Hi, we have a real chance at an electric linear actuator for a big maker of recliners, hatches and lift-up flaps. Their frames pull or push a pin at each end, and they want one 200 mm stroke unit for all of them, 50,000 a year. They reopen the price every year, so aim for €18 ex works and leave us somewhere to go when they ask for the next few percent.

Ratings are 12 V, 500 N and 20 mm/s. With the power off it has to stay where it is, and at rest it must take 2,500 N on the pins in either direction, because people sit down hard and lean on hatches. They only give us two wires from a reversing switch on a 5 A fused supply, so it must stop by itself at both ends and still be able to drive back. It runs a few strokes at a time, indoors or under cover. Dust is normal, water isn't, and grease must not get onto upholstery.

It has to drop into what they already have. The series' brackets have a 20.3 mm gap and take a 6 mm or quarter-inch pin, with the two pins parallel. Some frames also steady the body with the series' clamp, which opens to 36.8 mm. Closed, we get at most 340 mm pin to pin. The space around it is 95 x 55 mm in section, including the cable's strain relief. Keep it under 1.2 kg, as one person holds it overhead while fitting the pins. Processes and suppliers are up to you.

# The design

**What the frame asks for**

There are two load cases. Running, the rod moves 500 N. At rest, the whole chain from pin to pin carries 2,500 N in push and pull, and no power may be needed to hold it. The price has to cover stopping and holding too, so I look for parts that do two jobs.

**1. Motor beside the rod**

A motor in line with the rod gives a slim body, but a 74 mm motor added to a 305 mm actuator makes at least 379 mm. The limit is 340. I lay the 38 mm motor beside the tube, 35.5 mm from the rod's axis, which leaves 1.5 mm between them. A flat gearbox joins the two at the rear. The unit is 305 mm pin to pin when closed, and about 83 x 46 mm in section with the cable boot.

**2. A screw that locks under load**

A ball screw wastes less power but runs back under load, so it would need a brake that carries the whole load. The price rules that out. I use a rolled Tr12x3 steel screw in a nut with a brass core.

- Holding: the lead gives 3 / (π x 10.5) = 0.091. Friction of 0.10 on the 15° flanks acts as 0.104, so the screw locks, narrowly.
- Buckling at full stroke: the 8.5 mm root over 213 mm gives π² x 210,000 x 256 / 213² = 11.7 kN. An 8 mm thread with a 6.2 mm root would buckle at 3.3 kN, which is too close to 2.5 kN for a screw that may be bent or loaded off centre.
- Nut: about five full turns carry 500 N at 2 MPa.

**3. Thrust and speed from a 48 W motor**

The motor gives 0.06 N m at 4 A, inside the 5 A supply, and 6,000 rpm unloaded. For 20 mm/s the 3 mm lead needs about 15:1.

One gear pair over 35.5 mm would need a wheel 67 mm across, and the space is 55 mm. Three stages fit when folded: 18:32 at module 0.5, then 12:29 and 12:42 at module 0.7, together 15.04:1.

- Thrust with thread friction at 0.15: 0.06 x 15.04 x 0.8 for the gears x 2π / 0.003 x 0.364 for the screw = 550 N. I allow 40 N for the nut's flanks and the rod seal, which leaves 510 N.
- Last mesh: 0.72 N m / 14.7 mm = 49 N on teeth 5.2 mm wide.

Both intermediate shafts use the same 12-tooth pinion, one turned end for end. The pinions are case-hardened 16MnCr5 and the wheels 42CrMo4. Hobbing needs no press tool for each gear. Sintering pinion and wheel in one piece is a saving to keep for a later price round.

**4. A short path for 2,500 N**

The load runs from rod to nut, screw, thrust bearing, gearbox body, cover and lug. It bypasses the motor and gears.

- Two 8 x 16 x 5 thrust bearings sit on either side of a web in the body. One takes push and the other pull, each with a static rating of 5 kN. A lock nut removes their play.
- In pull, the three M4 cover screws share the load unevenly, because the rod is off centre. The two near ones take about 1,030 N each, or 117 MPa.
- Body and cover are die-cast zinc. It fills 2 mm walls, bosses and posts in one shot, and 50,000 a year pays for the dies. Posts and pillars meet metal to metal, so the 0.5 mm gasket is always squeezed into 0.4 mm.
- In pull, the nut's neck takes 2,500 / 68 mm² = 37 MPa. Acetal may creep under that if the pull lasts, so neck and thread belong to a brass core. The rod seats on the core's collar, which takes the push. The acetal moulded round it guides the nut, keeps it from turning, works the switches and meets the rear hard stop.

**5. One extrusion guides everything**

The tube is a 6063 extrusion with a round side, two flanks and a flat. Inside, its rails stop the nut from turning and a groove holds the limit switches. A plain round tube would need a separate key for the nut and another way to hold the switches. In steel this section would weigh 354 g against 122 g, and would take a unit of about 1.04 kg past 1.2 kg. It measures 36 mm from round to flat, for the 36.8 mm clamp.

The rod is 20 x 2 mm aluminium tube, so it enters the 20.3 mm bracket directly. A spring pin locks it to the nut and keeps its pin hole parallel to the lug's.

**6. Stopping with two wires**

A controller that senses current would need active electronics, and settings for each load. Two 10 A microswitches in series with the motor do the job. A diode across each lets the rod drive back from that end, and a suppressor limits the spark.

A finger on the nut works both levers. Hard stops lie 4 mm past the switching points. I expect up to 2.4 mm of coasting without load, to be confirmed by test.

**7. Keeping wires out of the gears**

The lead enters through a boot moulded onto its jacket; a flange behind the cover's wall takes the pull. A cast guard runs round the motor pinion on the lead's side. Two wires then cross below the second wheel in a 1.7 mm deep channel, under a steel plate. Keyed plugs let lead and switch strip be tested before they go in.

**Making**

- Gearbox body, gear cover: zinc die castings, with bearing seats and gear centres machined.
- Tube: extruded, sawn, drilled, anodised. Rod: drawn tube, turned and tapped. Rod plug: turned.
- Screw: headed from wire, thread rolled, ends turned.
- Nut core: turned brass, with a knurled collar and both threads cut. Nut: acetal moulded round the core, drilled for the lock pin. Guide bush: moulded acetal. Nose cap: moulded PA6. Switch strip: moulded ABS.
- Gears: turned and hobbed; pinions hardened, with ground bores.
- Gasket die-cut, wire plate stamped, boot overmoulded in TPE, FR4 limit boards.
- Bought: motor, switches, bearings, metal bushes, spacer, stop washer, lock nut, pins, shims, O-ring, screws, plugs, socket, lead.

**Assembly and service**

1. Press the web bush and gear pins into the body. Fit the tested switch strip and its socket.
2. Run the greased nut onto the screw, add the stop washer, screw on the rod and drive in its lock pin.
3. Pass the screw through bearings and web, and set the lock nut.
4. Slide on the tube and fix it, then the nose cap with O-ring and guide bush.
5. Fit the motor with its pinion, then gasket, lead, plugs and wire plate.
6. Add shims, gears, cross pin and grease, then close the cover.
7. Test both stops, current and thrust.

For service, three screws open the gearbox. The gears and the motor's plug are then in reach, and the limit switches' plug and the motor's screws once the gears are out.

**Check against the brief**

- 200 mm stroke: met as drawn, with the switching points about 200 mm apart.
- 500 N: to be tested. The sum gives 510 N, a margin of only 2% that depends on the grease, and the drag of the brake named below can use it up. The motor must then draw more than 4 A; each 0.1 A adds 550 / 40 = 14 N, and the fuse leaves 1 A.
- 20 mm/s: reached only unloaded, and to within rounding, at 19.9. Missed at full thrust, where the motor drops to about half speed. To hold 20 mm/s there, the motor must give at least 0.06 N m at 6,000 rpm, 38 W from a 60 W supply; it will cost more, and its start at 13 A or more, as 22 W lost at 5 A allow only 0.88 Ω, must be tested with their fuse and the 10 A limit switches. Unloaded it may reach 6,000 x 60 / 38 = 9,500 rpm and coast 2.4 x (60 / 38)² = 6 mm, past the 4 mm to the hard stops, which must then lie farther out. The nut's finger must grow with them, as it holds a switch open for only about 4.7 mm.
- 2,500 N at rest: to be tested. The bearings have a factor of two, and the nut's neck is brass, as acetal may creep under a lasting pull. The brass thread's friction must be tested for thrust and holding. At full extension, play in nut and bush lets the rod's pin wander about 2 mm, which adds bending in push. That bending, and the stress in the zinc lug, cover and web, must be worked out before release.
- Holding without power: missed. The screw locks by calculation, but narrowly, and vibration could make it creep. It needs a small brake that grips only when the load turns the screw, at some cost in price and gearbox room. The brake's torque, drag and place have yet to be worked out.
- Two wires, 5 A: met at 4 A running, or somewhat more with the brake. The 8 A start is above the fuse's rating, so it is to be tested with their fuse.
- Stops at both ends and drives back: met by the circuit; coasting to be tested.
- 340 mm closed: met as drawn, 305; brake and clutch have yet to be fitted into the 35 mm left. Section 95 x 55 mm: met, about 83 x 46.
- 1.2 kg: about 1.04 kg by estimate, without brake and clutch; to be weighed with them.
- Brackets and pins: met for gap and pins, with 6.4 mm holes; the room round the lug is to be checked. A quarter-inch pin has only 0.05 mm of play in them, so paint must stay out of the lug's hole. The lug is 16.8 mm wide at the pin, so it has 3.5 mm of side play in the gap. The gearbox begins 10 mm from the lug's pin, and its screw heads 9 mm; we need their bracket's drawing to check that its ears end short of both and that the unit can swing.
- Clamp: met, forward of the motor.
- Dust and grease: to be tested. The gearbox's joint, the cable entry and the rod are sealed, but the tube's ends and the motor's face are not, and the unit is not waterproof. If grease, its oil or dust gets through there, those joints must be closed with sealant.
- A few strokes at a time: motor heat and nut wear to be tested.
- 50,000 a year: the processes suit it; capacity is still to be agreed.
- €18: not costed; all parts and the assembly, with brake and clutch, have to be priced first. The self-locking screw, plain switches, one extrusion and a shared pinion serve it; brake, brass core and clutch add to the cost.

Two limits remain. Side loads need a separate guide, because at full stroke nut and bush support the rod over only about 35 mm. There is also no overload cut-out: a jammed rod can push 1,000 N or more until the fuse opens. A slip clutch on the motor's side of the brake must cap this, but it limits torque: set to pass 510 N at thread friction 0.15, it passes 550 x 0.463 / 0.364 - 40 = 660 N at 0.10, where the screw's efficiency is 0.463. Its setting, heat and wear must be tested. As even 500 N crushes a hand, and the fuse stays whole while the clutch slips, their switch must also stop the rod when let go.

Brake, clutch and stronger motor are not in the model that follows. Brake and clutch hold up its release. So does the switch: the data sheet asks for one that stops the rod when let go, and they have yet to say whether theirs does. The stronger motor doesn't, if 10 mm/s or a little less at 500 N is enough for you: is it?

design.py (build123d, millimetres) builds the pieces and their assembly, and ends with product, the parts list, where each made piece names the folder of its shop programs. Its other words: bodies: what moves as one, the first standing still; joins: how the copies of a body hold; joints: a tree, each at 0 in the pose drawn; stops: copies that meet at the end of a range; couples: gears, screws, belts and cables; followers: pushed along until they touch; cables: drawn only; order: each copy with the way it comes from, and how far; show: about six seconds of the product at work; stands: false if it is held, hung or bolted down; mounted: what a wall, door or bench holds; yearly: how many are made in a year; spec: the ratings, loads, sizes and flows of such a product; drives: what moves each axis; tools: tool points with their payload. Part 1 of 2:

FILE: design.py
import math

from build123d import *


# 12 V linear actuator: 200 mm stroke, 500 N, 20 mm/s. It is not waterproof: gasket, boot and rod seal keep grease in and dust out.
# A piece's z runs along the rod, its x toward the motor and its y along the pin holes.
# A station (_AT) is a distance along the rod from the rear pin hole.

STROKE = 200
OVERRUN = 4  # from each limit switch to its hard stop; unloaded, the rod coasts up to 2.4
CLOSED = 305  # pin to pin
PIN_HOLE = 6.4  # for a 6 mm or quarter-inch clevis pin
LEAD_IN = 0.3
DRAFT = 1
CORE_DRAFT = 1.8
FINE_DRAFT = 0.5
CAST_R = 0.6  # inside corners of the castings
MOULD_R = 0.5  # inside corners of the mouldings
CAST_STOCK = 0.3  # on cast faces that are machined
POINT = 0.3  # height of a drill's point over its diameter

# Outline of the gearbox
CASE_R = 20  # half its width, and so the height of the rod over the floor
CASE_ARC = 35  # centre of its round end
FLAT = 21  # from the rod to the flat side of gearbox and tube
FLAT_HALF = 12
CORNER = 12.5  # where the chamfers begin
WALL = 2
MOTOR_OFFSET = 35.5

# Gear cover
LUG_AT = -8
LUG_D = 20  # rod and lug fit the 20.3 mm gap of the series' bracket
LUG_FLATS, LUG_BLEND = 17, 4
LUG_CORE_D = 5.9  # the pin hole as cast
COVER_AT = 10
JOINT_AT = 25
COVER_SCREWS = [(-11, 15.5), (-11, -15.5), (50.5, 0)]
COVER_SCREW_D, COVER_SCREW_L = 4, 14
COVER_SCREW_HOLE = 4.5
HEAD_SEAT_AT = 12.2
HEAD_NOTCH_D = 8.8
HEAD_NOTCH_MOUTH = 12
PILLAR_D = 6.8
POST_D = 6.4  # the body's tapped posts
POST_AT = 19.4  # posts and pillars are machined to meet here, which sets the gasket's squeeze
PIN_BOSS_D = 7
COVER_BOSS_AT = 14
PAD_REACH, HUB_ROOM_D = 24, 14  # the thick floor that carries the lug
COVER_PIN_HOLE, COVER_PIN_DEPTH = 3.03, 3  # gear pins and bush locate the cover
BUSH_D, BUSH_L = 10, 6  # sintered bush 6 x 10 x 6
BUSH_RELIEF_D, BUSH_RELIEF_L = 8, 1

# Gearbox body
GASKET_T, GASKET_GAP = 0.5, 0.4
BODY_AT = JOINT_AT + GASKET_GAP
FLOOR_AT = 28
FACE_AT = 30
LIP_AT, LIP_T, LIP_PLAY = 20, 1.3, 0.2  # a wall inside the cover's, which braces the posts and stiffens the plate
BEAM_Y, BEAM_TO = 15.7, 30  # its straight sides are thicker as far as the motor
BODY_BOSS_AT = 25.8
BODY_PIN_HOLE, BODY_PIN_DEPTH = 2.98, 5
POST_TAP_DEPTH, POST_DRILL_DEPTH = 8, 9.2
RIM_W, RIM_AT = 2.5, 32.5
SEAT_PLAY = 0.15  # a side, between the tube and what it slips on or into
SPIGOT_AT = 44.5
BLOCK_W = 8  # the spigot's tapped block
BEARING_BOSS_D, REAR_POCKET_D, FRONT_POCKET_D = 20, 17, 21.6  # round the thrust bearings
WEB_AT, WEB_T = 32, 3.5  # the web between them
WEB_PAD_D, WEB_PAD_H = 16.5, 0.9  # its machined front seat
EAR_ANGLE, EAR_W, EAR_R, EAR_AT = 45, 9, 20, 44
SIDE_SCREW_AT = 38

# The wires are walled off from the gears: a guard round the motor pinion, then a channel under a plate
GUARD_AT, GUARD_R, GUARD_T, GUARD_DRAFT = 12.5, 7.9, 1.9, 1.5  # it ends 0.5 from the cover's floor
GUARD_FROM, GUARD_TO, GUARD_REACH = -115, 68, 16.4  # about the motor
CHANNEL_END, CHANNEL_RIB_T = (28.2, -11.3), 1.8  # where the guard meets the channel's rib
PLATE_T, PLATE_FROM, PLATE_TO, PLATE_W, PLATE_PLAY = 0.5, -1, 26.5, 9, 0.4
PLATE_SEAT_AT = BODY_BOSS_AT + PLATE_T
PLATE_SCREW, PLATE_SCREW_L, PLATE_BOSS_D = (5.5, -9.5), 5, 5.8  # M3
PLATE_TAP_DEPTH, PLATE_DRILL_DEPTH = 5.5, 6.4

# Outer tube: it fits the series' clamp, whose opening is 36.8 mm high
TUBE_AT, CAP_AT = 31.5, 278
TUBE_L = CAP_AT - TUBE_AT
TUBE_R = 15
TUBE_WALL, TUBE_FLAT_WALL = 1.5, 2
TUBE_EDGE_R = 0.8
TUBE_BORE_R = TUBE_R - TUBE_WALL
INNER_FLAT = FLAT - TUBE_FLAT_WALL
GROOVE_W, GROOVE_RIB, GROOVE_MOUTH = 1.8, 1.2, 18.8  # for the switch strip
RAIL_T, RAIL_MOUTH = 1.5, 20.4  # two rails guide the nut's flat back
CAP_SCREW_AT = 273.5
SIDE_HOLE, SIDE_HEAD_D = 4.5, 7.5
CAP_SCREW_HOLE, CAP_HEAD_D = 3, 5
TUBE_HOLES = [(SIDE_SCREW_AT, SIDE_HOLE, SIDE_HEAD_D), (CAP_SCREW_AT, CAP_SCREW_HOLE, CAP_HEAD_D)]
CLAMP_SCREW_L, SIDE_SCREW_L, CAP_SCREW_D, CAP_SCREW_L = 6, 8, 2.5, 10

# Nose cap, guide bush and rod seal
CAP_L, CAP_TAPER, CAP_EDGE_R = 11, 2, 0.8
CAP_SPIGOT_L, CAP_FRONT_WALL = 10, 2.5
CAP_BLOCK_W, CAP_PILOT, CAP_POCKET = 7, 2, 9
CAP_SLOT_DEPTH, CAP_SLOT_W = 2.3, 4  # cores out the screw's block
CAP_HOLE = 20.6
SEAL_CORD, SEAL_GROOVE_D, SEAL_GROOVE_W = 1.8, 22.9, 2.5  # O-ring 20 x 1.8
GUIDE_BORE, GUIDE_TIGHT = 20.3, 0.09
GUIDE_FLANGE_D, GUIDE_FLANGE_T, GUIDE_TAB_W = 26, 1.5, 10
GUIDE_L = CAP_SPIGOT_L + CAP_L - CAP_FRONT_WALL - SEAL_GROOVE_W

# Drive nut
NUT_AT = SPIGOT_AT + OVERRUN
NUT_FLANGE_L, NUT_STUB_L = 12, 12
NUT_PLAY = 0.2  # a side, in the tube
NUT_BACK = 9.5  # its flat runs on the tube's rails, and passes over the switches
NUT_HUB_D = 16.5
NUT_GROOVES, NUT_GROOVE_W = (3.5, 7.7), 1.6
NUT_CORE_D, NUT_COLLAR_D, NUT_COLLAR_T, NUT_COLLAR_FLAT = 14.5, 22.4, 2, 8  # the brass core; the rod seats on its collar
NUT_RELIEF_D, NUT_RELIEF_L, NUT_MOUTH = 13, 6, 1.8  # a chamfer at each end takes off the thread's feather edge
STUB_D, STUB_PITCH = 17, 1  # M17x1
STUB_NECK_D, STUB_NECK_L = 15.6, 2
LOCK_PIN, LOCK_PIN_L, LOCK_WEB_W = (0, -9), 14, 4  # a spring pin through the flange clocks and locks the rod
CAM_REACH, CAM_LOW = 15.3, 6  # the finger that works the switches
CAM_RAMP, CAM_ANGLE = 4.9, 30
KEY_REACH, KEY_T, KEY_PLAY = 11, 1.8, 0.15  # the finger's back and a key opposite it run between the rails' tips, and hold the finger at its height

# Rod
ROD_D = 20
ROD_BORE = 16
ROD_AT = NUT_AT + NUT_FLANGE_L
ROD_TIP = 9  # beyond the pin hole
ROD_L = CLOSED + ROD_TIP - ROD_AT
ROD_THREAD_L = 14
ROD_CHAMFER, ROD_SINK_D = 0.6, 7.6
ROD_NOTCH_W, ROD_NOTCH_L = 2.1, 2.4  # for the lock pin
PLUG_SEAT_D, PLUG_SEAT_L = 16.5, 20.5
PLUG_L, PLUG_PLAY, PLUG_HOLE = 20, 0.05, 6.5

# Lead screw: Tr12x3 to ISO 2904, rolled. A thrust bearing on each side of the body's web takes push and pull, and a bush in it the gear's side load
SCREW_D, SCREW_LEAD = 12, 3
SCREW_PITCH_D, SCREW_ROOT_D = 10.5, 8.5
NUT_MINOR_D, NUT_MAJOR_D = 9, 12.5
FLANK_ANGLE, FLANK_PLAY = 15, 0.15
BEARING_BORE, BEARING_D, BEARING_H = 8, 16, 5  # F8-16M
BEARING_BALL = 2.38
REAR_BEARING_AT, FRONT_BEARING_AT = WEB_AT - BEARING_H, WEB_AT + WEB_T + WEB_PAD_H
SHOULDER_AT = FRONT_BEARING_AT + BEARING_H
WEB_BUSH_D, WEB_BUSH_L, JOURNAL_PLAY = 10, 4, 0.02  # wrapped bush 8 x 10 x 4
SPACER_D, SPACER_T = 12, 2
LOCK_PITCH, LOCK_NUT_AF, LOCK_NUT_T = 1, 13, 4  # M8x1
LOCK_NECK_D, LOCK_NECK_L = 6.6, 1.5
COLLAR_D, COLLAR_L = 13, 2
BLANK_D, RUN_OUT_L = 10.35, SCREW_LEAD  # the blank that fills the rolled thread is left plain between collar and thread
TAIL_AT, TAIL_D, TAIL_PLAY = 6.5, 6, 0.03
SCREW_TIP_AT = ROD_AT + NUT_STUB_L + STROKE + OVERRUN
STOP_WASHER_D, STOP_WASHER_T = 15, 2
STOP_SCREW_D, STOP_SCREW_L = 5, 10
STOP_TAP_DEPTH, STOP_DRILL_DEPTH = 11, 13

# Gears: 18:32, 12:29 and 12:42 give 15.04 to 1, so 6000 rpm moves the rod at 19.9 mm/s
FINE_MODULE, MODULE = 0.5, 0.7
MOTOR_TEETH, FIRST_TEETH, PINION_TEETH, SECOND_TEETH, OUTPUT_TEETH = 18, 32, 12, 29, 42
SHIFT = 0.35  # plus on the cluster pinions, minus on their wheels
BACKLASH = 0.03  # off each wheel's teeth
PRESSURE_ANGLE = 20
MOTOR_PINION_AT, MOTOR_PINION_W, MOTOR_PINION_BORE = 14.3, 5, 4.98
CLUSTER_AT, PINION_W, WHEEL_W = 14.8, 6.5, 4
PINION_BORE, WHEEL_BORE, WHEEL_TIGHT = 3.04, 6, 0.03
GEAR_CHAMFER = 0.2
OUTPUT_SEAT_AT, OUTPUT_W, OUTPUT_PLAY = 20.6, 5.2, 0.2
OUTPUT_HUB_D, OUTPUT_HUB_L, OUTPUT_SLOT_W = 12, 2.6, 2.4  # the slot passes the spring pin at its free size
SPRING_PIN_D, CROSS_PIN_L = 2, 12
CROSS_PIN_AT = OUTPUT_SEAT_AT - OUTPUT_W - OUTPUT_PLAY - SPRING_PIN_D / 2
GEAR_PIN_D, GEAR_PIN_L, GEAR_PIN_AT = 3, 18, 11.8
SHIM_D, SHIM_T = 6, 0.5
SECOND_PIN_ANGLE = -11  # about the screw, from the motor
FIRST_MESH = FINE_MODULE * (MOTOR_TEETH + FIRST_TEETH) / 2
SECOND_MESH = MODULE * (PINION_TEETH + SECOND_TEETH) / 2
THIRD_MESH = MODULE * (PINION_TEETH + OUTPUT_TEETH) / 2

# Motor
MOTOR_D, MOTOR_AT, MOTOR_L = 38, 32, 74
MOTOR_CAP_L, MOTOR_RING_T = 2.7, 1
MOTOR_BOSS_D, MOTOR_BOSS_L = 12, 2.8
MOTOR_CAN_BORE, MOTOR_CAP_SPIGOT = 35, 6
MOTOR_SHAFT_D = 5
MOTOR_PILOT_D, MOTOR_PILOT_L = 13, 3
MOTOR_SCREW_R, MOTOR_SCREW_L, MOTOR_SCREW_HOLE = 12.5, 10, 3.4
TIE_R, TIE_L, TIE_SINK = 15, 70, 1.1
ARMATURE_D, ARMATURE_L, ARMATURE_FROM = 24, 34, 25
BRUSH_FROM = 14
COMMUTATOR_D = 10
SOCKET_ANGLE, SOCKET_R = -45, 12.5

# Two keyed plugs join the lead to the motor and to the limit switches
SOCKET_SIZE, SOCKET_L, SOCKET_WALL = (4.6, 7), 7, 0.7
PLUG_OUT, PLUG_PITCH = 2.5, 3
LIMIT_SOCKET_AT, LIMIT_SOCKET_ANGLE, LIMIT_SOCKET_R = 26.8, 213, 14.3  # it snaps into a window in the body's floor
WINDOW_PLAY, BARB_H, BARB_W = 0.05, 0.5, 2
LIMIT_PLUG_FACE = 0.8  # from its poles to the side where the wires leave

# Limit switches, their boards and their strip
STRIP_W, STRIP_T, STRIP_PLAY = 21.2, 1.5, 0.4  # the play is at the spigot
STRIP_GAP = 1.1  # at its nose, where it grows when warm
STRIP_AT = SPIGOT_AT + STRIP_PLAY
STRIP_L = CAP_AT - CAP_SPIGOT_L - GUIDE_FLANGE_T - STRIP_GAP - STRIP_AT
STRIP_FACE = INNER_FLAT - SEAT_PLAY - STRIP_T
STRIP_NOSE, STRIP_RAMP = 3, 0.6  # they lead it into the tube's groove
PRONG_AT, PRONG_W, PRONG_PITCH, PRONG_TIGHT = 28.5, 5, 13.6, 0.06  # two prongs hold it in the body until the tube is on
PEG_D, PEG_HEAD_D, PEG_HEAD_T = 2.3, 3.4, 0.4  # heat-staked over the switch
WIRE_CLIPS, WIRE_CLIP_SIZE, WIRE_CLIP_H = (70, 110, 150), (6, 1.2), 3  # from the strip's rear end
SWITCH_L, SWITCH_H, SWITCH_T, SWITCH_FOOT = 19.8, 10.2, 6.4, 2.9  # subminiature case 20 x 10 x 6.4
SWITCH_PITCH, SWITCH_HOLE = 9.5, 2.35
SWITCH_TERMINALS, TERMINAL_SIZE = (-8, 0.8, 8), (0.5, 3.5, 1.2)  # COM, NO, NC
PLUNGER_X, PLUNGER_D = -2.5, 2
LEVER_HINGE, LEVER_REACH, LEVER_W, LEVER_T, LEVER_TIP_R = (-8.6, 7.6), 16, 3.6, 0.3, 1.6  # its tip is a simulated roller
LEVER_LIFT, LEVER_TRIP, LEVER_TRAVEL = 12.5, 7.5, 10.5  # its slope at rest, and how far it turns until it switches and until it stops
SWITCH_Y = -4  # of the mounting holes: the finger's flat presses the lever's tip 0.5 past the switching point
FRONT_SWITCH_Y = SWITCH_Y + 0.3  # there the strip gives way in its groove, and the screw's drag lifts the finger
BOARD_FROM, BOARD_TO, BOARD_W, BOARD_T = -34, 13.5, 6.4, 1
TERMINAL_HOLE, WIRE_HOLE = 1.5, 1.1
BOARD_PADS = {"J1": [(11.7, 1.5), (11.7, -1.5)], "J2": [(-29, 0), (-32, 0)]}  # poles 1 and 2 of the two wire pairs

LEAD_D, WIRE_D = 5, 1.5
BOOT_ANGLE, BOOT_AT, BOOT_LEAN = 43, 18.8, 15
BOOT_NECK_D, BOOT_NECK_L = 7.6, 3
BOOT_SQUEEZE = 0.25  # in the cover's notch
BOOT_COLLAR_D, BOOT_COLLAR_T = 11, 2.2
BOOT_FLANGE_W, BOOT_FLANGE_T, BOOT_GRIP = 10, 1.5, 0.15  # it takes the lead's pull behind the cover's wall; a notch in the body grips its sides
BOOT_ROOT_D, BOOT_TIP_D, BOOT_L = 8.4, 7.4, 15
BOOT_GROOVES, BOOT_GROOVE_D, BOOT_GROOVE_W, BOOT_SPINE_W = (7, 9.7, 12.4), 6.4, 1.1, 2
JACKET_END = -4.5  # inside the gearbox
BUNDLE_AT, BUNDLE_CENTRE, BUNDLE_D, TWIST_D = 110.5, (101, 9), 14.5, 1.4  # where the coil is tied

ON_BASE = (Align.CENTER, Align.CENTER, Align.MIN)
FROM_TOP = (Align.CENTER, Align.CENTER, Align.MAX)


def tan(degrees):
    return math.tan(math.radians(degrees))


def polar(radius, degrees, centre=(0, 0)):
    return (centre[0] + radius * math.cos(math.radians(degrees)), centre[1] + radius * math.sin(math.radians(degrees)))


def bearing_of(start, end):
    return math.degrees(math.atan2(end[1] - start[1], end[0] - start[0]))


# The gear pins: the first lies where its two centre distances meet
MOTOR_AXIS = (MOTOR_OFFSET, 0)
SECOND_PIN = polar(THIRD_MESH, SECOND_PIN_ANGLE)
PIN_SPAN = math.dist(SECOND_PIN, MOTOR_AXIS)
PIN_SWING = math.degrees(math.acos((SECOND_MESH**2 + PIN_SPAN**2 - FIRST_MESH**2) / (2 * SECOND_MESH * PIN_SPAN)))
FIRST_PIN = polar(SECOND_MESH, bearing_of(SECOND_PIN, MOTOR_AXIS) + PIN_SWING, SECOND_PIN)
GEAR_PINS = [FIRST_PIN, SECOND_PIN]
MOTOR_SCREWS = [polar(MOTOR_SCREW_R, angle, MOTOR_AXIS) for angle in (90, -90)]
SOCKET = Location(polar(SOCKET_R, SOCKET_ANGLE, MOTOR_AXIS), SOCKET_ANGLE)
LIMIT_SOCKET = Location(polar(LIMIT_SOCKET_R, LIMIT_SOCKET_ANGLE), LIMIT_SOCKET_ANGLE + 90)

# The switches: each lever's hinge faces the nut, and its tip lies on the finger's ramp at the switching point when the stroke ends
TIP_X, TIP_Y = polar(LEVER_REACH, LEVER_LIFT - LEVER_TRIP, LEVER_HINGE)
CAM_BACK = RAIL_MOUTH / 2 - KEY_PLAY + (NUT_BACK + NUT_PLAY + RAIL_T / 2) * tan(FINE_DRAFT)
CAM_DRAFT = (STRIP_FACE - (SWITCH_T + LEVER_W) / 2) * tan(FINE_DRAFT)
TIP_AHEAD = (LEVER_TIP_R - CAM_DRAFT) / math.sin(math.radians(CAM_ANGLE)) - (CAM_LOW - SWITCH_Y - TIP_Y) / tan(CAM_ANGLE)
REAR_SWITCH_AT = NUT_AT + CAM_RAMP - TIP_AHEAD + TIP_X
FRONT_SWITCH_AT = NUT_AT + STROKE + NUT_FLANGE_L - CAM_RAMP + TIP_AHEAD - TIP_X


def level(z):
    return Plane.XY.offset(z)


def case_outline(inset=0):
    """The gearbox seen along the rod."""
    with BuildSketch() as outline:
        with BuildLine():
            Polyline((CASE_ARC, CASE_R), (-CORNER, CASE_R), (-FLAT, FLAT_HALF), (-FLAT, -FLAT_HALF), (-CORNER, -CASE_R), (CASE_ARC, -CASE_R))
            ThreePointArc((CASE_ARC, -CASE_R), (CASE_ARC + CASE_R, 0), (CASE_ARC, CASE_R))
        make_face()
        if inset:
            offset(amount=-inset, kind=Kind.INTERSECTION)
    return outline.sketch


def pear(radius, flat, corner=0):
    """The tube's section, or one parallel to it: an arc, two flanks and a flat."""
    normal = bearing_of((0, 0), (-FLAT, FLAT_HALF)) - math.degrees(math.acos(TUBE_R / math.hypot(FLAT, FLAT_HALF)))
    x, y = polar(radius, normal)
    half = y - (flat + x) * tan(normal - 90)
    with BuildSketch() as outline:
        with BuildLine():
            Polyline((x, y), (-flat, half), (-flat, -half), (x, -y))
            ThreePointArc((x, -y), (radius, 0), (x, y))
        make_face()
        if corner:
            fillet(outline.vertices().group_by(Axis.X)[0], corner)
    return outline.sketch


def keyhole(block_width):
    """The section of a spigot in the tube: a round with a block toward the flat side."""
    with BuildSketch() as outline:
        Circle(TUBE_BORE_R - SEAT_PLAY)
        Rectangle(INNER_FLAT - SEAT_PLAY, block_width, align=(Align.MAX, Align.CENTER))
        fillet(outline.vertices().filter_by(lambda v: v.X < 0), 0.8)
    return outline.sketch


def outward(screw):
    """The direction in which a cover screw lies nearest to the gearbox's edge."""
    return 0 if screw[1] == 0 else math.copysign(90 + bearing_of((-FLAT, FLAT_HALF), (-CORNER, CASE_R)) / 2, screw[1])


def bay(screw, diameter, mouth):
    """A round about a cover screw that opens toward the gearbox's edge."""
    reach = 6
    with BuildSketch() as outline:
        with Locations(Location(screw, outward(screw))):
            Circle(diameter / 2)
            Polygon((0, -diameter / 2), (reach, -mouth / 2), (reach, mouth / 2), (0, diameter / 2), align=None)
    return outline.sketch


def boot_notch(grow=0):
    """The boot's section in the cover's wall; x runs along the rod from the lead."""
    with BuildSketch() as outline:
        radius, length = BOOT_NECK_D / 2 + grow, JOINT_AT - BOOT_AT
        with BuildLine():
            Polyline((0, radius), (length, radius + length * tan(CORE_DRAFT)), (length, -radius - length * tan(CORE_DRAFT)), (0, -radius))
            ThreePointArc((0, -radius), (-radius, 0), (0, radius))
        make_face()
    return outline.sketch


def boot_plane(radius):
    """Square to the lead where it leaves the cover."""
    return Plane((*polar(radius, BOOT_ANGLE, (CASE_ARC, 0)), BOOT_AT), x_dir=(0, 0, 1), z_dir=(*polar(1, BOOT_ANGLE), 0))


def turned(*points):
    """A half section of (radius, z) points, to revolve about z."""
    with BuildSketch(Plane.XZ) as section:
        with BuildLine():
            Polyline(*points, close=True)
        make_face()
    return section.sketch


def bore_section(diameter, start, end, lead_in=LEAD_IN, point=0):
    """The half section of a hole from its mouth at start to its floor at end."""
    way, radius = math.copysign(1, end - start), diameter / 2
    return turned((0, start), (radius + lead_in, start), (radius, start + way * lead_in), (radius, end), (0, end + way * point))


def round_tool(section):
    with BuildPart() as tool:
        revolve(section, Axis.Z)
    return tool.part


def make_gear_cover(machined=True):
    inside, pillar = COVER_AT + WALL, POST_AT + CAST_STOCK
    with BuildPart() as room:
        extrude(level(JOINT_AT) * case_outline(WALL), amount=inside - JOINT_AT, taper=CORE_DRAFT)
        fillet(room.faces().sort_by(Axis.Z)[0].edges(), CAST_R)
        for screw in COVER_SCREWS:  # a pad under each head, and a pillar down to the body's post
            extrude(level(inside) * bay(screw, HEAD_NOTCH_D + 3, HEAD_NOTCH_MOUTH + 5), amount=HEAD_SEAT_AT - COVER_AT, taper=CORE_DRAFT, mode=Mode.SUBTRACT)
            extrude(level(inside) * bay(screw, PILLAR_D, 2 * PILLAR_D), amount=pillar - inside, taper=DRAFT, mode=Mode.SUBTRACT)
        with BuildSketch(level(JOINT_AT)):
            with Locations(COVER_SCREWS):
                Circle(POST_D / 2 + LIP_PLAY)
        extrude(amount=pillar - JOINT_AT, taper=DRAFT)
        with BuildSketch(level(inside)):  # the lug's pad, and a boss for each gear pin
            with Locations((PAD_REACH, 0)):
                Rectangle(PAD_REACH + 2 * FLAT, 4 * CASE_R, align=(Align.MAX, Align.CENTER))
            with Locations(GEAR_PINS):
                Circle(PIN_BOSS_D / 2)
        extrude(amount=COVER_BOSS_AT - inside, taper=3, mode=Mode.SUBTRACT)
        with Locations((0, 0, inside)):
            Cone(HUB_ROOM_D / 2 - 0.3, HUB_ROOM_D / 2, COVER_BOSS_AT - inside, align=ON_BASE)
    with BuildPart() as cover:
        extrude(level(JOINT_AT) * case_outline(), amount=COVER_AT - JOINT_AT, taper=DRAFT)
        fillet(cover.faces().sort_by(Axis.Z)[0].edges(), 0.5)
        with BuildSketch(level(COVER_AT)):
            Circle(LUG_D / 2)
            Rectangle(LUG_FLATS, LUG_FLATS, mode=Mode.INTERSECT)
        extrude(amount=LUG_AT - COVER_AT, taper=0.7)
        fillet(cover.edges().filter_by_position(Axis.Z, LUG_AT + 1, COVER_AT - 1), LUG_BLEND)
        fillet(cover.faces().sort_by(Axis.Z)[0].edges(), 1)
        fillet(cover.faces().filter_by(Plane.XY).sort_by(Axis.Z)[1].inner_wires().edges(), 1)
        with Locations(Rot(X=90), Rot(X=-90)):  # a tapered pin from each side cores the lug's hole
            Cone(LUG_CORE_D / 2 - LUG_FLATS / 2 * tan(1.4), LUG_CORE_D / 2, LUG_FLATS / 2, align=ON_BASE, mode=Mode.SUBTRACT)
        add(room.part, mode=Mode.SUBTRACT)
        for screw in COVER_SCREWS:
            extrude(level(COVER_AT) * bay(screw, HEAD_NOTCH_D, HEAD_NOTCH_MOUTH), amount=HEAD_SEAT_AT - COVER_AT, taper=3, mode=Mode.SUBTRACT)
        extrude(boot_plane(CASE_R - 2 * WALL) * boot_notch(), amount=3 * WALL, mode=Mode.SUBTRACT)
        with Locations((0, 0, inside)):  # cored for the bush and the screw's tail
            Cone(BUSH_D / 2 - CAST_STOCK - BUSH_L * tan(CORE_DRAFT), BUSH_D / 2 - CAST_STOCK, BUSH_L - CAST_STOCK, align=FROM_TOP, mode=Mode.SUBTRACT)
            Cone(BUSH_RELIEF_D / 2, BUSH_RELIEF_D / 2 + LEAD_IN, BUSH_L + BUSH_RELIEF_L, align=FROM_TOP, mode=Mode.SUBTRACT)
        if machined:
            revolve(bore_section(BUSH_D, inside, inside - BUSH_L), Axis.Z, mode=Mode.SUBTRACT)
            with Locations(GEAR_PINS):
                add(round_tool(bore_section(COVER_PIN_HOLE, COVER_BOSS_AT, COVER_BOSS_AT - COVER_PIN_DEPTH)), mode=Mode.SUBTRACT)
            with Locations(COVER_SCREWS):
                Cylinder(COVER_SCREW_HOLE / 2, POST_AT, align=ON_BASE, mode=Mode.SUBTRACT)
            with Locations([(*screw, POST_AT) for screw in COVER_SCREWS]):
                Cylinder(POST_D / 2 + LIP_PLAY / 2, CAST_STOCK, align=ON_BASE, mode=Mode.SUBTRACT)
            Cylinder(PIN_HOLE / 2, LUG_D, rotation=(90, 0, 0), mode=Mode.SUBTRACT)
    return cover.part


def on_floor(features):
    """What stands on the body's floor, with a fillet at its root."""
    with BuildPart() as rooted:
        extrude(level(FLOOR_AT) * case_outline(1), amount=1)
        add(features)
        fillet(rooted.faces().filter_by(Plane.XY).filter_by_position(Axis.Z, FLOOR_AT - 0.1, FLOOR_AT + 0.1)[0].inner_wires().edges(), CAST_R)
    return rooted.part


def gear_side_bosses():
    """The bosses of bearing, plate screw and gear pins, and the channel's rib; all but the first pin's carry the wire plate."""
    with BuildPart() as bosses:
        for centre, diameter, top in (((0, 0), BEARING_BOSS_D, PLATE_SEAT_AT), (PLATE_SCREW, PLATE_BOSS_D, PLATE_SEAT_AT), (SECOND_PIN, PIN_BOSS_D, PLATE_SEAT_AT), (FIRST_PIN, PIN_BOSS_D, BODY_BOSS_AT)):
            with Locations((*centre, top)):
                Cone(diameter / 2 - (FLOOR_AT - top) * tan(3), diameter / 2, FLOOR_AT - top, align=ON_BASE)
        with BuildSketch(level(FLOOR_AT)):
            with Locations(CHANNEL_END):
                Rectangle(CHANNEL_END[0] - PLATE_SCREW[0], CHANNEL_RIB_T, align=(Align.MAX, Align.CENTER))
        extrude(amount=PLATE_SEAT_AT - FLOOR_AT, taper=3)
    return on_floor(bosses.part)


def pinion_guard():
    """It runs from the body's wall round the motor pinion to the channel, and shuts the lead and the motor's plug into a bay of their own."""
    with BuildPart() as guard:
        with BuildSketch(level(FLOOR_AT)):
            with BuildLine():
                arc = CenterArc(MOTOR_AXIS, GUARD_R, GUARD_FROM, GUARD_TO - GUARD_FROM)
                Line(CHANNEL_END, arc @ 0)
                Line(arc @ 1, polar(GUARD_REACH, GUARD_TO, MOTOR_AXIS))
                offset(amount=GUARD_T / 2)
            make_face()
        extrude(amount=GUARD_AT - FLOOR_AT, taper=GUARD_DRAFT)
    return on_floor(guard.part)


def make_gearbox_body(machined=True):
    lip_inset, web_face = WALL + LIP_PLAY, WEB_AT + WEB_T
    with BuildPart() as plate:
        extrude(level(BODY_AT) * case_outline(), amount=RIM_AT - BODY_AT, taper=DRAFT)
    with BuildPart() as recess:
        with BuildSketch(level(LIP_AT)):
            add(case_outline(lip_inset + (BODY_AT - LIP_AT) * tan(CORE_DRAFT) + LIP_T))
            for side in (1, -1):
                Polygon((-FLAT, side * BEAM_Y), (BEAM_TO, side * BEAM_Y), (BEAM_TO + CASE_R / 2, side * CASE_R), (-FLAT, side * CASE_R), align=None, mode=Mode.SUBTRACT)
        extrude(amount=FLOOR_AT - LIP_AT, dir=(0, 0, 1), taper=CORE_DRAFT)
        fillet(recess.faces().sort_by(Axis.Z)[-1].edges(), CAST_R)
        for screw in COVER_SCREWS:
            extrude(level(FLOOR_AT) * bay(screw, POST_D + 0.6, 2 * POST_D), amount=LIP_AT - FLOOR_AT, taper=CORE_DRAFT, mode=Mode.SUBTRACT)
    with BuildPart() as pocket:  # for the front bearing; a slot in its wall passes the switches' wires
        with BuildSketch(level(SPIGOT_AT)):
            Circle(FRONT_POCKET_D / 2)
        extrude(amount=web_face - SPIGOT_AT, taper=CORE_DRAFT)
        with Locations((0, 0, web_face)):
            Cone(WEB_PAD_D / 2 + 0.1, WEB_PAD_D / 2, WEB_PAD_H + (0 if machined else CAST_STOCK), align=ON_BASE, mode=Mode.SUBTRACT)
        fillet(pocket.faces().sort_by(Axis.Z)[0].edges(), CAST_R)
        with BuildSketch(level(web_face)):
            with Locations(LIMIT_SOCKET):
                Rectangle(SOCKET_SIZE[0] + 0.6, SOCKET_SIZE[1] + 3)
        extrude(amount=SPIGOT_AT - web_face, taper=-CORE_DRAFT)
    with BuildPart() as ears:
        with BuildSketch(level(FACE_AT)):
            with Locations([Location(polar(EAR_R, angle), angle) for angle in (EAR_ANGLE, -EAR_ANGLE)]):
                RectangleRounded(EAR_R / 2, EAR_W, 1.6, align=(Align.MAX, Align.CENTER))
        extrude(amount=EAR_AT - FACE_AT, taper=0.8)
        fillet(ears.edges().group_by(Axis.Z)[-1], CAST_R)
        with Locations((0, 0, FACE_AT)):
            Cone(TUBE_R + SEAT_PLAY, TUBE_R + SEAT_PLAY + (EAR_AT - FACE_AT) * tan(0.8), EAR_AT - FACE_AT, align=ON_BASE, mode=Mode.SUBTRACT)
    with BuildPart() as body:
        # Plate, with the seat and the rim for the tube
        extrude(level(FACE_AT) * pear(TUBE_R + RIM_W, FLAT + RIM_W), amount=RIM_AT - FACE_AT, taper=DRAFT)
        extrude(level(RIM_AT) * pear(TUBE_R + SEAT_PLAY + 0.05, FLAT + RIM_W), amount=TUBE_AT - RIM_AT, taper=3, mode=Mode.SUBTRACT)
        with BuildSketch(level(TUBE_AT)):  # the rim runs from the chamfers to the ears
            with Locations((1 - FLAT - CASE_R / 2, 0), (polar(TUBE_R, EAR_ANGLE)[0] + CASE_R / 2, 0)):
                Rectangle(CASE_R, 2 * CASE_R)
        extrude(amount=WALL, mode=Mode.SUBTRACT)
        extrude(level(BODY_AT) * case_outline(-1), amount=FACE_AT - BODY_AT)
        add(plate.part, mode=Mode.INTERSECT)
        with Locations((*MOTOR_AXIS, FACE_AT)):
            Cone(MOTOR_D / 2 + 0.1, MOTOR_D / 2, MOTOR_AT - FACE_AT, align=ON_BASE)
        with Locations((*SECOND_PIN, FACE_AT)):  # closes the blind hole between the two seats
            Cone(PIN_BOSS_D / 2, PIN_BOSS_D / 2 - 0.1, TUBE_AT - FACE_AT, align=ON_BASE)
        # Spigot for the tube, and the ears for its clamp screws
        extrude(level(TUBE_AT) * keyhole(BLOCK_W), amount=SPIGOT_AT - TUBE_AT, taper=0.8)
        chamfer(body.faces().sort_by(Axis.Z)[-1].edges(), 0.4)
        add(ears.part)
        add(pocket.part, mode=Mode.SUBTRACT)
        # Gear side: wall, recess, posts, bosses and guard
        extrude(level(BODY_AT) * case_outline(lip_inset), amount=LIP_AT - BODY_AT, taper=CORE_DRAFT)
        add(recess.part, mode=Mode.SUBTRACT)
        with BuildSketch(boot_plane(CASE_R - 3 * WALL)):  # the boot's notch
            depth, half = JOINT_AT - BOOT_AT, BOOT_FLANGE_W / 2 - BOOT_GRIP
            Polygon((0, -half), (depth, depth * tan(DRAFT) - half), (depth, half - depth * tan(DRAFT)), (0, half), align=None)
        extrude(amount=3 * WALL, mode=Mode.SUBTRACT)
        with BuildSketch(level(BODY_AT)):
            with Locations(COVER_SCREWS):
                Circle(POST_D / 2)
        extrude(amount=POST_AT - BODY_AT - (0 if machined else CAST_STOCK), taper=DRAFT)
        add([gear_side_bosses(), pinion_guard()])
        # Cored openings
        with BuildSketch(level(PLATE_SEAT_AT)):
            Circle(REAR_POCKET_D / 2 - CAST_STOCK)
        extrude(amount=WEB_AT - CAST_STOCK - PLATE_SEAT_AT, taper=CORE_DRAFT, mode=Mode.SUBTRACT)
        with BuildSketch(level(WEB_AT - CAST_STOCK)):
            Circle(WEB_BUSH_D / 2 - CAST_STOCK)
        extrude(amount=2 * WEB_T, taper=CORE_DRAFT, mode=Mode.SUBTRACT)
        with BuildSketch(level(FLOOR_AT - CAST_R)):
            with Locations(MOTOR_AXIS):
                Circle(MOTOR_PILOT_D / 2 - CAST_STOCK)
            with Locations(SOCKET):
                RectangleRounded(SOCKET_SIZE[0] + 0.8, SOCKET_SIZE[1] + 0.8, 0.8)
        extrude(amount=MOTOR_AT - FLOOR_AT + CAST_R, taper=3, mode=Mode.SUBTRACT)
        extrude(level(FLOOR_AT).location * LIMIT_SOCKET * socket_section(-WINDOW_PLAY), amount=web_face - FLOOR_AT, taper=-CORE_DRAFT, mode=Mode.SUBTRACT)
        with BuildSketch(level(TUBE_AT)):  # slots for the switch strip's prongs
            with Locations((-STRIP_FACE - STRIP_T / 2, 0)):
                with GridLocations(0, PRONG_PITCH, 1, 2):
                    Rectangle(STRIP_T + 0.1, PRONG_W - PRONG_TIGHT)
        extrude(amount=PRONG_AT - TUBE_AT, mode=Mode.SUBTRACT)
        if machined:
            revolve(bore_section(REAR_POCKET_D, PLATE_SEAT_AT, WEB_AT), Axis.Z, mode=Mode.SUBTRACT)
            revolve(bore_section(WEB_BUSH_D, WEB_AT, FRONT_BEARING_AT), Axis.Z, mode=Mode.SUBTRACT)
            with Locations((*MOTOR_AXIS, FLOOR_AT - CAST_R)):
                Cylinder(MOTOR_PILOT_D / 2, MOTOR_AT - FLOOR_AT + CAST_R, align=ON_BASE, mode=Mode.SUBTRACT)
            with Locations([(*screw, FLOOR_AT) for screw in MOTOR_SCREWS]):
                Cylinder(MOTOR_SCREW_HOLE / 2, MOTOR_AT - FLOOR_AT, align=ON_BASE, mode=Mode.SUBTRACT)
            for pin, boss in zip(GEAR_PINS, (BODY_BOSS_AT, PLATE_SEAT_AT)):
                with Locations(pin):
                    add(round_tool(bore_section(BODY_PIN_HOLE, boss, BODY_BOSS_AT + BODY_PIN_DEPTH)), mode=Mode.SUBTRACT)
            with Locations(COVER_SCREWS):
                add(round_tool(bore_section(COVER_SCREW_D, POST_AT, POST_AT + POST_TAP_DEPTH, 0.1)), mode=Mode.SUBTRACT)
                add(round_tool(bore_section(3.3, POST_AT, POST_AT + POST_DRILL_DEPTH, 0.1, 3.3 * POINT)), mode=Mode.SUBTRACT)
            with Locations(PLATE_SCREW):  # M3
                add(round_tool(bore_section(3, PLATE_SEAT_AT, PLATE_SEAT_AT + PLATE_TAP_DEPTH, 0.1)), mode=Mode.SUBTRACT)
                add(round_tool(bore_section(2.5, PLATE_SEAT_AT, PLATE_SEAT_AT + PLATE_DRILL_DEPTH, 0.1, 2.5 * POINT)), mode=Mode.SUBTRACT)
            with Locations(radial(180, FRONT_POCKET_D / 2 - 1, SIDE_SCREW_AT)):  # M4
                Cylinder(2, FLAT, align=ON_BASE, mode=Mode.SUBTRACT)
            with Locations([radial(angle, TUBE_R - 0.5, SIDE_SCREW_AT) for angle in (EAR_ANGLE, -EAR_ANGLE)]):  # M3
                Cylinder(1.5, EAR_R - TUBE_R + 1, align=ON_BASE, mode=Mode.SUBTRACT)
    return body.part


def radial(angle, radius, z):
    """A place whose z points away from the rod."""
    return Location(Plane((*polar(radius, angle), z), x_dir=(0, 0, 1), z_dir=(*polar(1, angle), 0)))


def gasket_outline():
    with BuildSketch() as outline:
        add(case_outline(0.05))
        add(case_outline(WALL + LIP_PLAY - 0.05), mode=Mode.SUBTRACT)
        with Locations(COVER_SCREWS):
            Circle(POST_D / 2 + 0.05, mode=Mode.SUBTRACT)
    return outline.sketch


def make_gasket():
    with BuildPart() as gasket:
        extrude(gasket_outline(), amount=GASKET_T)
    return gasket.part


def wire_plate_outline():
    with BuildSketch() as outline:
        with Locations((PLATE_FROM, PLATE_PLAY - BEAM_Y)):
            Rectangle(PLATE_TO - PLATE_FROM, PLATE_W, align=(Align.MIN, Align.MIN))
        with Locations(SECOND_PIN):  # a tab lies under the second cluster's shim
            Rectangle(PIN_BOSS_D, PIN_BOSS_D)
        Circle(BEARING_D / 2, mode=Mode.SUBTRACT)
        fillet(outline.vertices(), 0.8)
    return outline.sketch


def make_wire_plate():
    """It roofs the wires' channel under the second wheel."""
    with BuildPart() as plate:
        extrude(wire_plate_outline(), amount=PLATE_T)
        with Locations(PLATE_SCREW, SECOND_PIN):
            Hole(MOTOR_SCREW_HOLE / 2)
    return plate.part


def tube_section():
    with BuildSketch() as room:
        add(pear(TUBE_BORE_R, INNER_FLAT))
        with Locations([(GROOVE_W + GROOVE_RIB / 2 - INNER_FLAT, side * (GROOVE_MOUTH / 2 + 2)) for side in (1, -1)]):
            RectangleRounded(GROOVE_RIB, 4, 0.4, mode=Mode.SUBTRACT)
        with Locations([(-NUT_BACK - NUT_PLAY - RAIL_T / 2, side * (RAIL_MOUTH / 2 + 2)) for side in (1, -1)]):
            RectangleRounded(RAIL_T, 4, 0.4, mode=Mode.SUBTRACT)
        fillet(room.vertices().group_by(Axis.X)[0], 0.4)
    with BuildSketch() as section:
        add(pear(TUBE_R, FLAT, TUBE_EDGE_R))
        add(room.sketch, mode=Mode.SUBTRACT)
    return section.sketch


def make_outer_tube():
    with BuildPart() as tube:
        extrude(tube_section(), amount=TUBE_L)
        for station, hole, head in TUBE_HOLES:
            with Locations(radial(180, FLAT, station - TUBE_AT)):
                CounterSinkHole(hole / 2, head / 2, depth=TUBE_FLAT_WALL + 1, counter_sink_angle=90)
    return tube.part


def guide_seat_radius(z):
    """The cap's drafted bore; z is 0 at the tube's end."""
    return SEAL_GROOVE_D / 2 + (CAP_L - CAP_FRONT_WALL - z) * tan(FINE_DRAFT)


def make_nose_cap(machined=True):
    floor, mouth = CAP_L - CAP_FRONT_WALL, guide_seat_radius(-CAP_SPIGOT_L)
    with BuildPart() as pockets:  # the head is cored out on both sides of the screw's block, and through it
        with BuildSketch():
            add(pear(TUBE_R - WALL, FLAT - WALL))
            Circle(TUBE_BORE_R, mode=Mode.SUBTRACT)
            Rectangle(FLAT, CAP_BLOCK_W + 0.2, align=(Align.MAX, Align.CENTER), mode=Mode.SUBTRACT)
            with Locations((-CAP_POCKET, 0)):
                Rectangle(2 * FLAT, 2 * FLAT, align=(Align.MIN, Align.CENTER), mode=Mode.SUBTRACT)
        extrude(amount=floor, taper=DRAFT)
        with BuildSketch(level(-CAP_SPIGOT_L)):
            with Locations((-INNER_FLAT - 0.4, 0)):
                Rectangle(CAP_SLOT_DEPTH + 0.4, CAP_SLOT_W, align=(Align.MIN, Align.CENTER))
        extrude(amount=CAP_SPIGOT_L + floor, taper=FINE_DRAFT)
        fillet(pockets.edges().filter_by(lambda edge: edge.bounding_box().max.Z > floor - 1), MOULD_R)
    with BuildPart() as bore:
        revolve(turned((0, -CAP_SPIGOT_L), (mouth + LEAD_IN, -CAP_SPIGOT_L), (mouth, LEAD_IN - CAP_SPIGOT_L), (SEAL_GROOVE_D / 2, floor), (CAP_HOLE / 2 + 0.05, floor), (CAP_HOLE / 2, CAP_L), (0, CAP_L)), Axis.Z)
        fillet(bore.edges().filter_by(GeomType.CIRCLE).group_by(Axis.Z)[-2].sort_by(SortBy.RADIUS)[-1], MOULD_R)
    with BuildPart() as cap:
        extrude(pear(TUBE_R, FLAT, 1.4), amount=CAP_L, taper=CAP_TAPER)
        fillet(cap.faces().sort_by(Axis.Z)[-1].edges(), CAP_EDGE_R)
        extrude(keyhole(CAP_BLOCK_W), amount=-CAP_SPIGOT_L, taper=FINE_DRAFT)
        chamfer(cap.faces().sort_by(Axis.Z)[0].edges(), 0.4)
        add([bore.part, pockets.part], mode=Mode.SUBTRACT)
        if machined:
            with Locations(radial(180, ROD_D / 2, CAP_SCREW_AT - CAP_AT)):  # the screw cuts its own thread
                Cylinder(CAP_PILOT / 2, FLAT, align=ON_BASE, mode=Mode.SUBTRACT)
    return cap.part


def make_guide_bush(machined=True):
    """Pressed into the cap, it guides the rod and closes the seal's groove. Its tab clocks it and ends the strip's groove; the cap screw's tip pins it."""
    root, tip = (guide_seat_radius(z - CAP_SPIGOT_L) + GUIDE_TIGHT / 2 for z in (0, GUIDE_L))
    mouth = GUIDE_BORE / 2 + (GUIDE_L + GUIDE_FLANGE_T) * tan(FINE_DRAFT)
    with BuildPart() as bush:
        with BuildSketch() as flange:
            Circle(GUIDE_FLANGE_D / 2)
            Rectangle(INNER_FLAT - SEAT_PLAY, GUIDE_TAB_W, align=(Align.MAX, Align.CENTER))
            fillet(flange.vertices().filter_by(lambda v: v.X < 0), 0.8)
        extrude(amount=-GUIDE_FLANGE_T, taper=2)
        revolve(turned((0, 0), (root, 0), (tip, GUIDE_L - LEAD_IN), (tip - LEAD_IN, GUIDE_L), (0, GUIDE_L)), Axis.Z)
        fillet(bush.faces().filter_by(Plane.XY).sort_by(Axis.Z)[1].inner_wires().edges(), LEAD_IN)
        revolve(turned((0, -GUIDE_FLANGE_T), (mouth + 0.5, -GUIDE_FLANGE_T), (mouth, 1 - GUIDE_FLANGE_T), (GUIDE_BORE / 2, GUIDE_L), (0, GUIDE_L)), Axis.Z, mode=Mode.SUBTRACT)
        if machined:
            with Locations(radial(180, 0, CAP_SCREW_AT - CAP_AT + CAP_SPIGOT_L)):
                Cylinder(CAP_SCREW_HOLE / 2, FLAT, align=ON_BASE, mode=Mode.SUBTRACT)
    return bush.part


def thread_turn(inner_d, outer_d, width):
    """One right-hand turn of a Tr12x3 groove; width is taken at the pitch diameter, and is negative if the groove narrows outward."""
    inner, outer = ((width + (d - SCREW_PITCH_D) * tan(FLANK_ANGLE)) / 2 for d in (inner_d, outer_d))
    with BuildPart() as groove:
        sweep(turned((inner_d / 2, -inner), (outer_d / 2, -outer), (outer_d / 2, outer), (inner_d / 2, inner)), Edge.make_helix(SCREW_LEAD, SCREW_LEAD, SCREW_D / 2), is_frenet=True)
    return groove.part


def cam_section():
    """The nut's finger, seen from the tube's flat side."""
    heel = CAM_LOW + CAM_RAMP * tan(CAM_ANGLE)
    with BuildSketch() as section:
        Polygon((CAM_BACK, 0), (CAM_BACK, NUT_FLANGE_L), (heel, NUT_FLANGE_L), (CAM_LOW, NUT_FLANGE_L - CAM_RAMP), (CAM_LOW, CAM_RAMP), (heel, 0), align=None)
        chamfer(section.vertices().group_by(Axis.X)[-1], LEAD_IN)
    return section.sketch


def key_section():
    """The nut's key, seen likewise."""
    with BuildSketch() as section:
        with Locations((-CAM_BACK, 0)):
            Rectangle(KEY_T, NUT_FLANGE_L, align=(Align.MIN, Align.MIN))
        chamfer(section.vertices().group_by(Axis.X)[0], LEAD_IN)
    return section.sketch


def nut_core_blank():
    """The nut's core before it is bored. Its collar's flat and diamond knurl, which isn't drawn, hold it in the acetal."""
    start, seat, end = NUT_RELIEF_L - NUT_MOUTH, NUT_FLANGE_L, NUT_FLANGE_L + NUT_STUB_L
    shank, collar, neck, stub = (d / 2 for d in (NUT_CORE_D, NUT_COLLAR_D, STUB_NECK_D, STUB_D))
    with BuildPart() as blank:
        revolve(turned(
            (0, start), (shank, start), (shank, seat - NUT_COLLAR_T), (collar, seat - NUT_COLLAR_T), (collar, seat), (neck, seat),
            (neck, seat + STUB_NECK_L), (stub, seat + STUB_NECK_L), (stub, end - 0.6), (stub - 0.6, end), (0, end)), Axis.Z)
        with Locations((-NUT_COLLAR_FLAT, 0, seat)):
            Box(STUB_D, 2 * STUB_D, NUT_COLLAR_T, align=(Align.MAX, Align.CENTER, Align.MAX), mode=Mode.SUBTRACT)
    return blank.part


def make_nut_core():
    """Brass, as it carries the whole load from rod to screw."""
    start, end, minor = NUT_RELIEF_L - NUT_MOUTH, NUT_FLANGE_L + NUT_STUB_L, NUT_MINOR_D / 2
    with BuildPart() as core:
        add(nut_core_blank())
        with Locations(LOCK_PIN):
            Cylinder(ROD_NOTCH_W / 2, NUT_FLANGE_L, align=ON_BASE, mode=Mode.SUBTRACT)
        revolve(turned((0, start), (NUT_RELIEF_D / 2, start), (minor - 0.1, NUT_RELIEF_L), (0, NUT_RELIEF_L)), Axis.Z, mode=Mode.SUBTRACT)
        revolve(bore_section(NUT_MINOR_D, end, NUT_RELIEF_L - 1, NUT_MOUTH), Axis.Z, mode=Mode.SUBTRACT)
        with Locations([(0, 0, z) for z in range(0, end + 1, SCREW_LEAD)]):
            add(thread_turn(NUT_MINOR_D - 0.4, NUT_MAJOR_D, -(SCREW_LEAD / 2 + FLANK_PLAY / 2)), mode=Mode.SUBTRACT)
    return core.part


def make_drive_nut(machined=True):
    """Moulded round its core."""
    with BuildPart() as nut:
        extrude(pear(TUBE_BORE_R - NUT_PLAY, NUT_BACK, MOULD_R), amount=NUT_FLANGE_L)
        chamfer(nut.faces().filter_by(Plane.XY).edges(), 0.4)
        extrude(Plane.YZ * key_section(), amount=KEY_REACH, dir=(-1, 0, 0), taper=FINE_DRAFT)
        with BuildSketch(Plane.XZ):  # two grooves leave three ribs, which also hold grease
            narrow, wide = NUT_GROOVE_W / 2, NUT_GROOVE_W / 2 + TUBE_R * tan(DRAFT)
            with Locations([(0, z) for z in NUT_GROOVES]):
                Polygon((-TUBE_R, -wide), (0, -narrow), (TUBE_R, -wide), (TUBE_R, wide), (0, narrow), (-TUBE_R, wide), align=None)
        extrude(amount=TUBE_R, both=True, mode=Mode.SUBTRACT)
        Cylinder(NUT_HUB_D / 2, NUT_FLANGE_L, align=ON_BASE)
        with Locations(LOCK_PIN):
            Cylinder(LOCK_WEB_W / 2, NUT_FLANGE_L, align=ON_BASE)
        extrude(Plane.YZ * cam_section(), amount=CAM_REACH, dir=(-1, 0, 0), taper=FINE_DRAFT)
        revolve(turned((0, 0), (NUT_RELIEF_D / 2 + 0.1, 0), (NUT_RELIEF_D / 2, NUT_RELIEF_L), (0, NUT_RELIEF_L)), Axis.Z, mode=Mode.SUBTRACT)
        add(nut_core_blank(), mode=Mode.SUBTRACT)
        if machined:
            with Locations(LOCK_PIN):
                Cylinder(SPRING_PIN_D / 2, NUT_FLANGE_L, align=ON_BASE, mode=Mode.SUBTRACT)
    return nut.part


# A crest of the screw lies in the nut's groove; z is 0 at the screw's shoulder
FIRST_GROOVE = NUT_AT + SCREW_LEAD / 2 - SHOULDER_AT
SCREW_THREAD_END = SCREW_TIP_AT - SHOULDER_AT

def make_lead_screw():
    tail, seat, tip = TAIL_AT - SHOULDER_AT, OUTPUT_SEAT_AT - SHOULDER_AT, SCREW_THREAD_END
    r_tail, r_journal, r_neck, r_collar, r_blank, r_thread = (d / 2 for d in (TAIL_D - TAIL_PLAY, BEARING_BORE - JOURNAL_PLAY, LOCK_NECK_D, COLLAR_D, BLANK_D, SCREW_D))
    journal, run_out = REAR_BEARING_AT - SHOULDER_AT, COLLAR_L + RUN_OUT_L
    with BuildPart() as screw:
        revolve(turned(
            (0, tail), (r_tail - 0.5, tail), (r_tail, tail + 0.5), (r_tail, seat), (r_journal - 0.4, seat), (r_journal, seat + 0.4),
            (r_journal, journal - LOCK_NECK_L), (r_neck, journal - LOCK_NECK_L), (r_neck, journal), (r_journal, journal), (r_journal, 0),
            (r_collar, 0), (r_collar, COLLAR_L), (r_blank, COLLAR_L), (r_blank, run_out), (r_thread, run_out),
            (r_thread, tip - 1), (r_thread - 1, tip), (0, tip)).rotate(Axis.Z, 90), Axis.Z)
        turns = math.ceil((tip - FIRST_GROOVE) / SCREW_LEAD) + 1
        with Locations([(0, 0, FIRST_GROOVE + k * SCREW_LEAD) for k in range(-1, turns)]):  # the groove runs out behind the nut's hard stop
            add(thread_turn(SCREW_ROOT_D, SCREW_D + 0.4, SCREW_LEAD / 2 + FLANK_PLAY / 2), mode=Mode.SUBTRACT)
        revolve(bore_section(STOP_SCREW_D, tip, tip - STOP_TAP_DEPTH, 0.4), Axis.Z, mode=Mode.SUBTRACT)
        revolve(bore_section(4.2, tip, tip - STOP_DRILL_DEPTH, 0.4, 4.2 * POINT), Axis.Z, mode=Mode.SUBTRACT)
        with Locations((0, 0, CROSS_PIN_AT - SHOULDER_AT)):
            Cylinder(SPRING_PIN_D / 2, SCREW_D, rotation=(90, 0, 0), mode=Mode.SUBTRACT)
    return screw.part


def make_rod():
    """Its pin hole and its notch are timed to its thread: screwed home, the notch lies at the nut's lock pin, and the hole parallel to the lug's."""
    outer, bore, seat, thread = ROD_D / 2, ROD_BORE / 2, PLUG_SEAT_D / 2, STUB_D / 2
    with BuildPart() as rod:
        revolve(turned(
            (thread + LEAD_IN, 0), (outer - LEAD_IN, 0), (outer, LEAD_IN), (outer, ROD_L - ROD_CHAMFER), (outer - ROD_CHAMFER, ROD_L), (seat + 0.1, ROD_L), (seat, ROD_L - LEAD_IN),
            (seat, ROD_L - PLUG_SEAT_L), (bore, ROD_L - PLUG_SEAT_L), (bore, ROD_THREAD_L), (thread, ROD_THREAD_L), (thread, LEAD_IN)), Axis.Z)
        with Locations([radial(angle, outer, ROD_L - ROD_TIP) for angle in (90, -90)]):
            CounterSinkHole(PIN_HOLE / 2, ROD_SINK_D / 2, depth=outer, counter_sink_angle=90)
        with BuildSketch(Plane.XZ):
            SlotOverall(2 * ROD_NOTCH_L + ROD_NOTCH_W, ROD_NOTCH_W, rotation=90)
        extrude(amount=outer, mode=Mode.SUBTRACT)
    return rod.part


def make_rod_plug():
    """A slip fit, bonded while a gauge pin holds its hole in line with the rod's."""
    with BuildPart() as plug:
        Cylinder((PLUG_SEAT_D - PLUG_PLAY) / 2, PLUG_L, align=ON_BASE)
        chamfer(plug.faces().sort_by(Axis.Z)[0].edges(), LEAD_IN)
        with Locations((0, 0, PLUG_L - ROD_TIP)):
            Cylinder(PLUG_HOLE / 2, ROD_D, rotation=(90, 0, 0), mode=Mode.SUBTRACT)
    return plug.part


def tip_diameter(module, teeth, shift):
    return module * (teeth + 2 + 2 * shift)


def gear_outline(module, teeth, shift):
    """Involute teeth, the first on +x."""
    pressure = math.radians(PRESSURE_ANGLE)
    pitch = module * teeth / 2
    base, tip = pitch * math.cos(pressure), tip_diameter(module, teeth, shift) / 2
    root = tip - 2.25 * module
    thickness = module * (math.pi / 2 + 2 * shift * math.tan(pressure)) - BACKLASH

    def half_angle(radius):
        roll = math.acos(min(base / radius, 1))
        return math.degrees(thickness / (2 * pitch) + math.tan(pressure) - pressure - math.tan(roll) + roll)

    start = max(base, root + 0.3 * module)
    radii = [start + (tip - start) * k / 4 for k in range(5)]
    foot = half_angle(start) + math.degrees(0.08 * module / root)
    with BuildSketch() as outline:
        with BuildLine():
            for k in range(teeth):
                middle, step = 360 * k / teeth, 360 / teeth
                rising, falling = ([polar(r, middle + side * half_angle(r)) for r in radii] for side in (-1, 1))
                Line(polar(root, middle - foot), rising[0])
                Spline(rising)
                ThreePointArc(rising[-1], polar(tip, middle), falling[-1])
                Spline(falling[::-1])
                Line(falling[0], polar(root, middle + foot))
                ThreePointArc(polar(root, middle + foot), polar(root, middle + step / 2), polar(root, middle + step - foot))
        make_face()
    return outline.sketch


def through_bore(diameter, length):
    """The half section of a gear's bore, with a lead-in at each end."""
    radius = diameter / 2
    return turned((0, 0), (radius + GEAR_CHAMFER, 0), (radius, GEAR_CHAMFER), (radius, length - GEAR_CHAMFER), (radius + GEAR_CHAMFER, length), (0, length))


def spur_gear(module, teeth, shift, width, bore):
    with BuildPart() as gear:
        extrude(gear_outline(module, teeth, shift), amount=width)
        revolve(through_bore(bore, width), Axis.Z, mode=Mode.SUBTRACT)
    return gear.part


def make_motor_pinion():
    return spur_gear(FINE_MODULE, MOTOR_TEETH, 0, MOTOR_PINION_W, MOTOR_PINION_BORE)


def make_first_wheel():
    return spur_gear(FINE_MODULE, FIRST_TEETH, 0, WHEEL_W, WHEEL_BORE)


def make_second_wheel():
    return spur_gear(MODULE, SECOND_TEETH, -SHIFT, WHEEL_W, WHEEL_BORE)


def make_cluster_pinion():
    """Hobbed, with its wheel pressed on: sintering would give both in one piece"""
    with BuildPart() as pinion:
        extrude(gear_outline(MODULE, PINION_TEETH, SHIFT), amount=PINION_W)
        Cylinder((WHEEL_BORE + WHEEL_TIGHT) / 2, PINION_W + WHEEL_W, align=ON_BASE)
        chamfer(pinion.faces().sort_by(Axis.Z)[-1].edges(), LEAD_IN)
        revolve(through_bore(PINION_BORE, PINION_W + WHEEL_W), Axis.Z, mode=Mode.SUBTRACT)
    return pinion.part


def make_output_wheel():
    length = OUTPUT_W + OUTPUT_HUB_L
    with BuildPart() as wheel:
        extrude(gear_outline(MODULE, OUTPUT_TEETH, -SHIFT), amount=OUTPUT_W)
        Cylinder(OUTPUT_HUB_D / 2, length, align=ON_BASE)
        revolve(through_bore(TAIL_D, length), Axis.Z, mode=Mode.SUBTRACT)
        with Locations((0, 0, OUTPUT_W)):  # the cross pin lies in this slot
            Box(OUTPUT_SLOT_W, 2 * OUTPUT_HUB_D, OUTPUT_HUB_L, align=ON_BASE, mode=Mode.SUBTRACT)
    return wheel.part
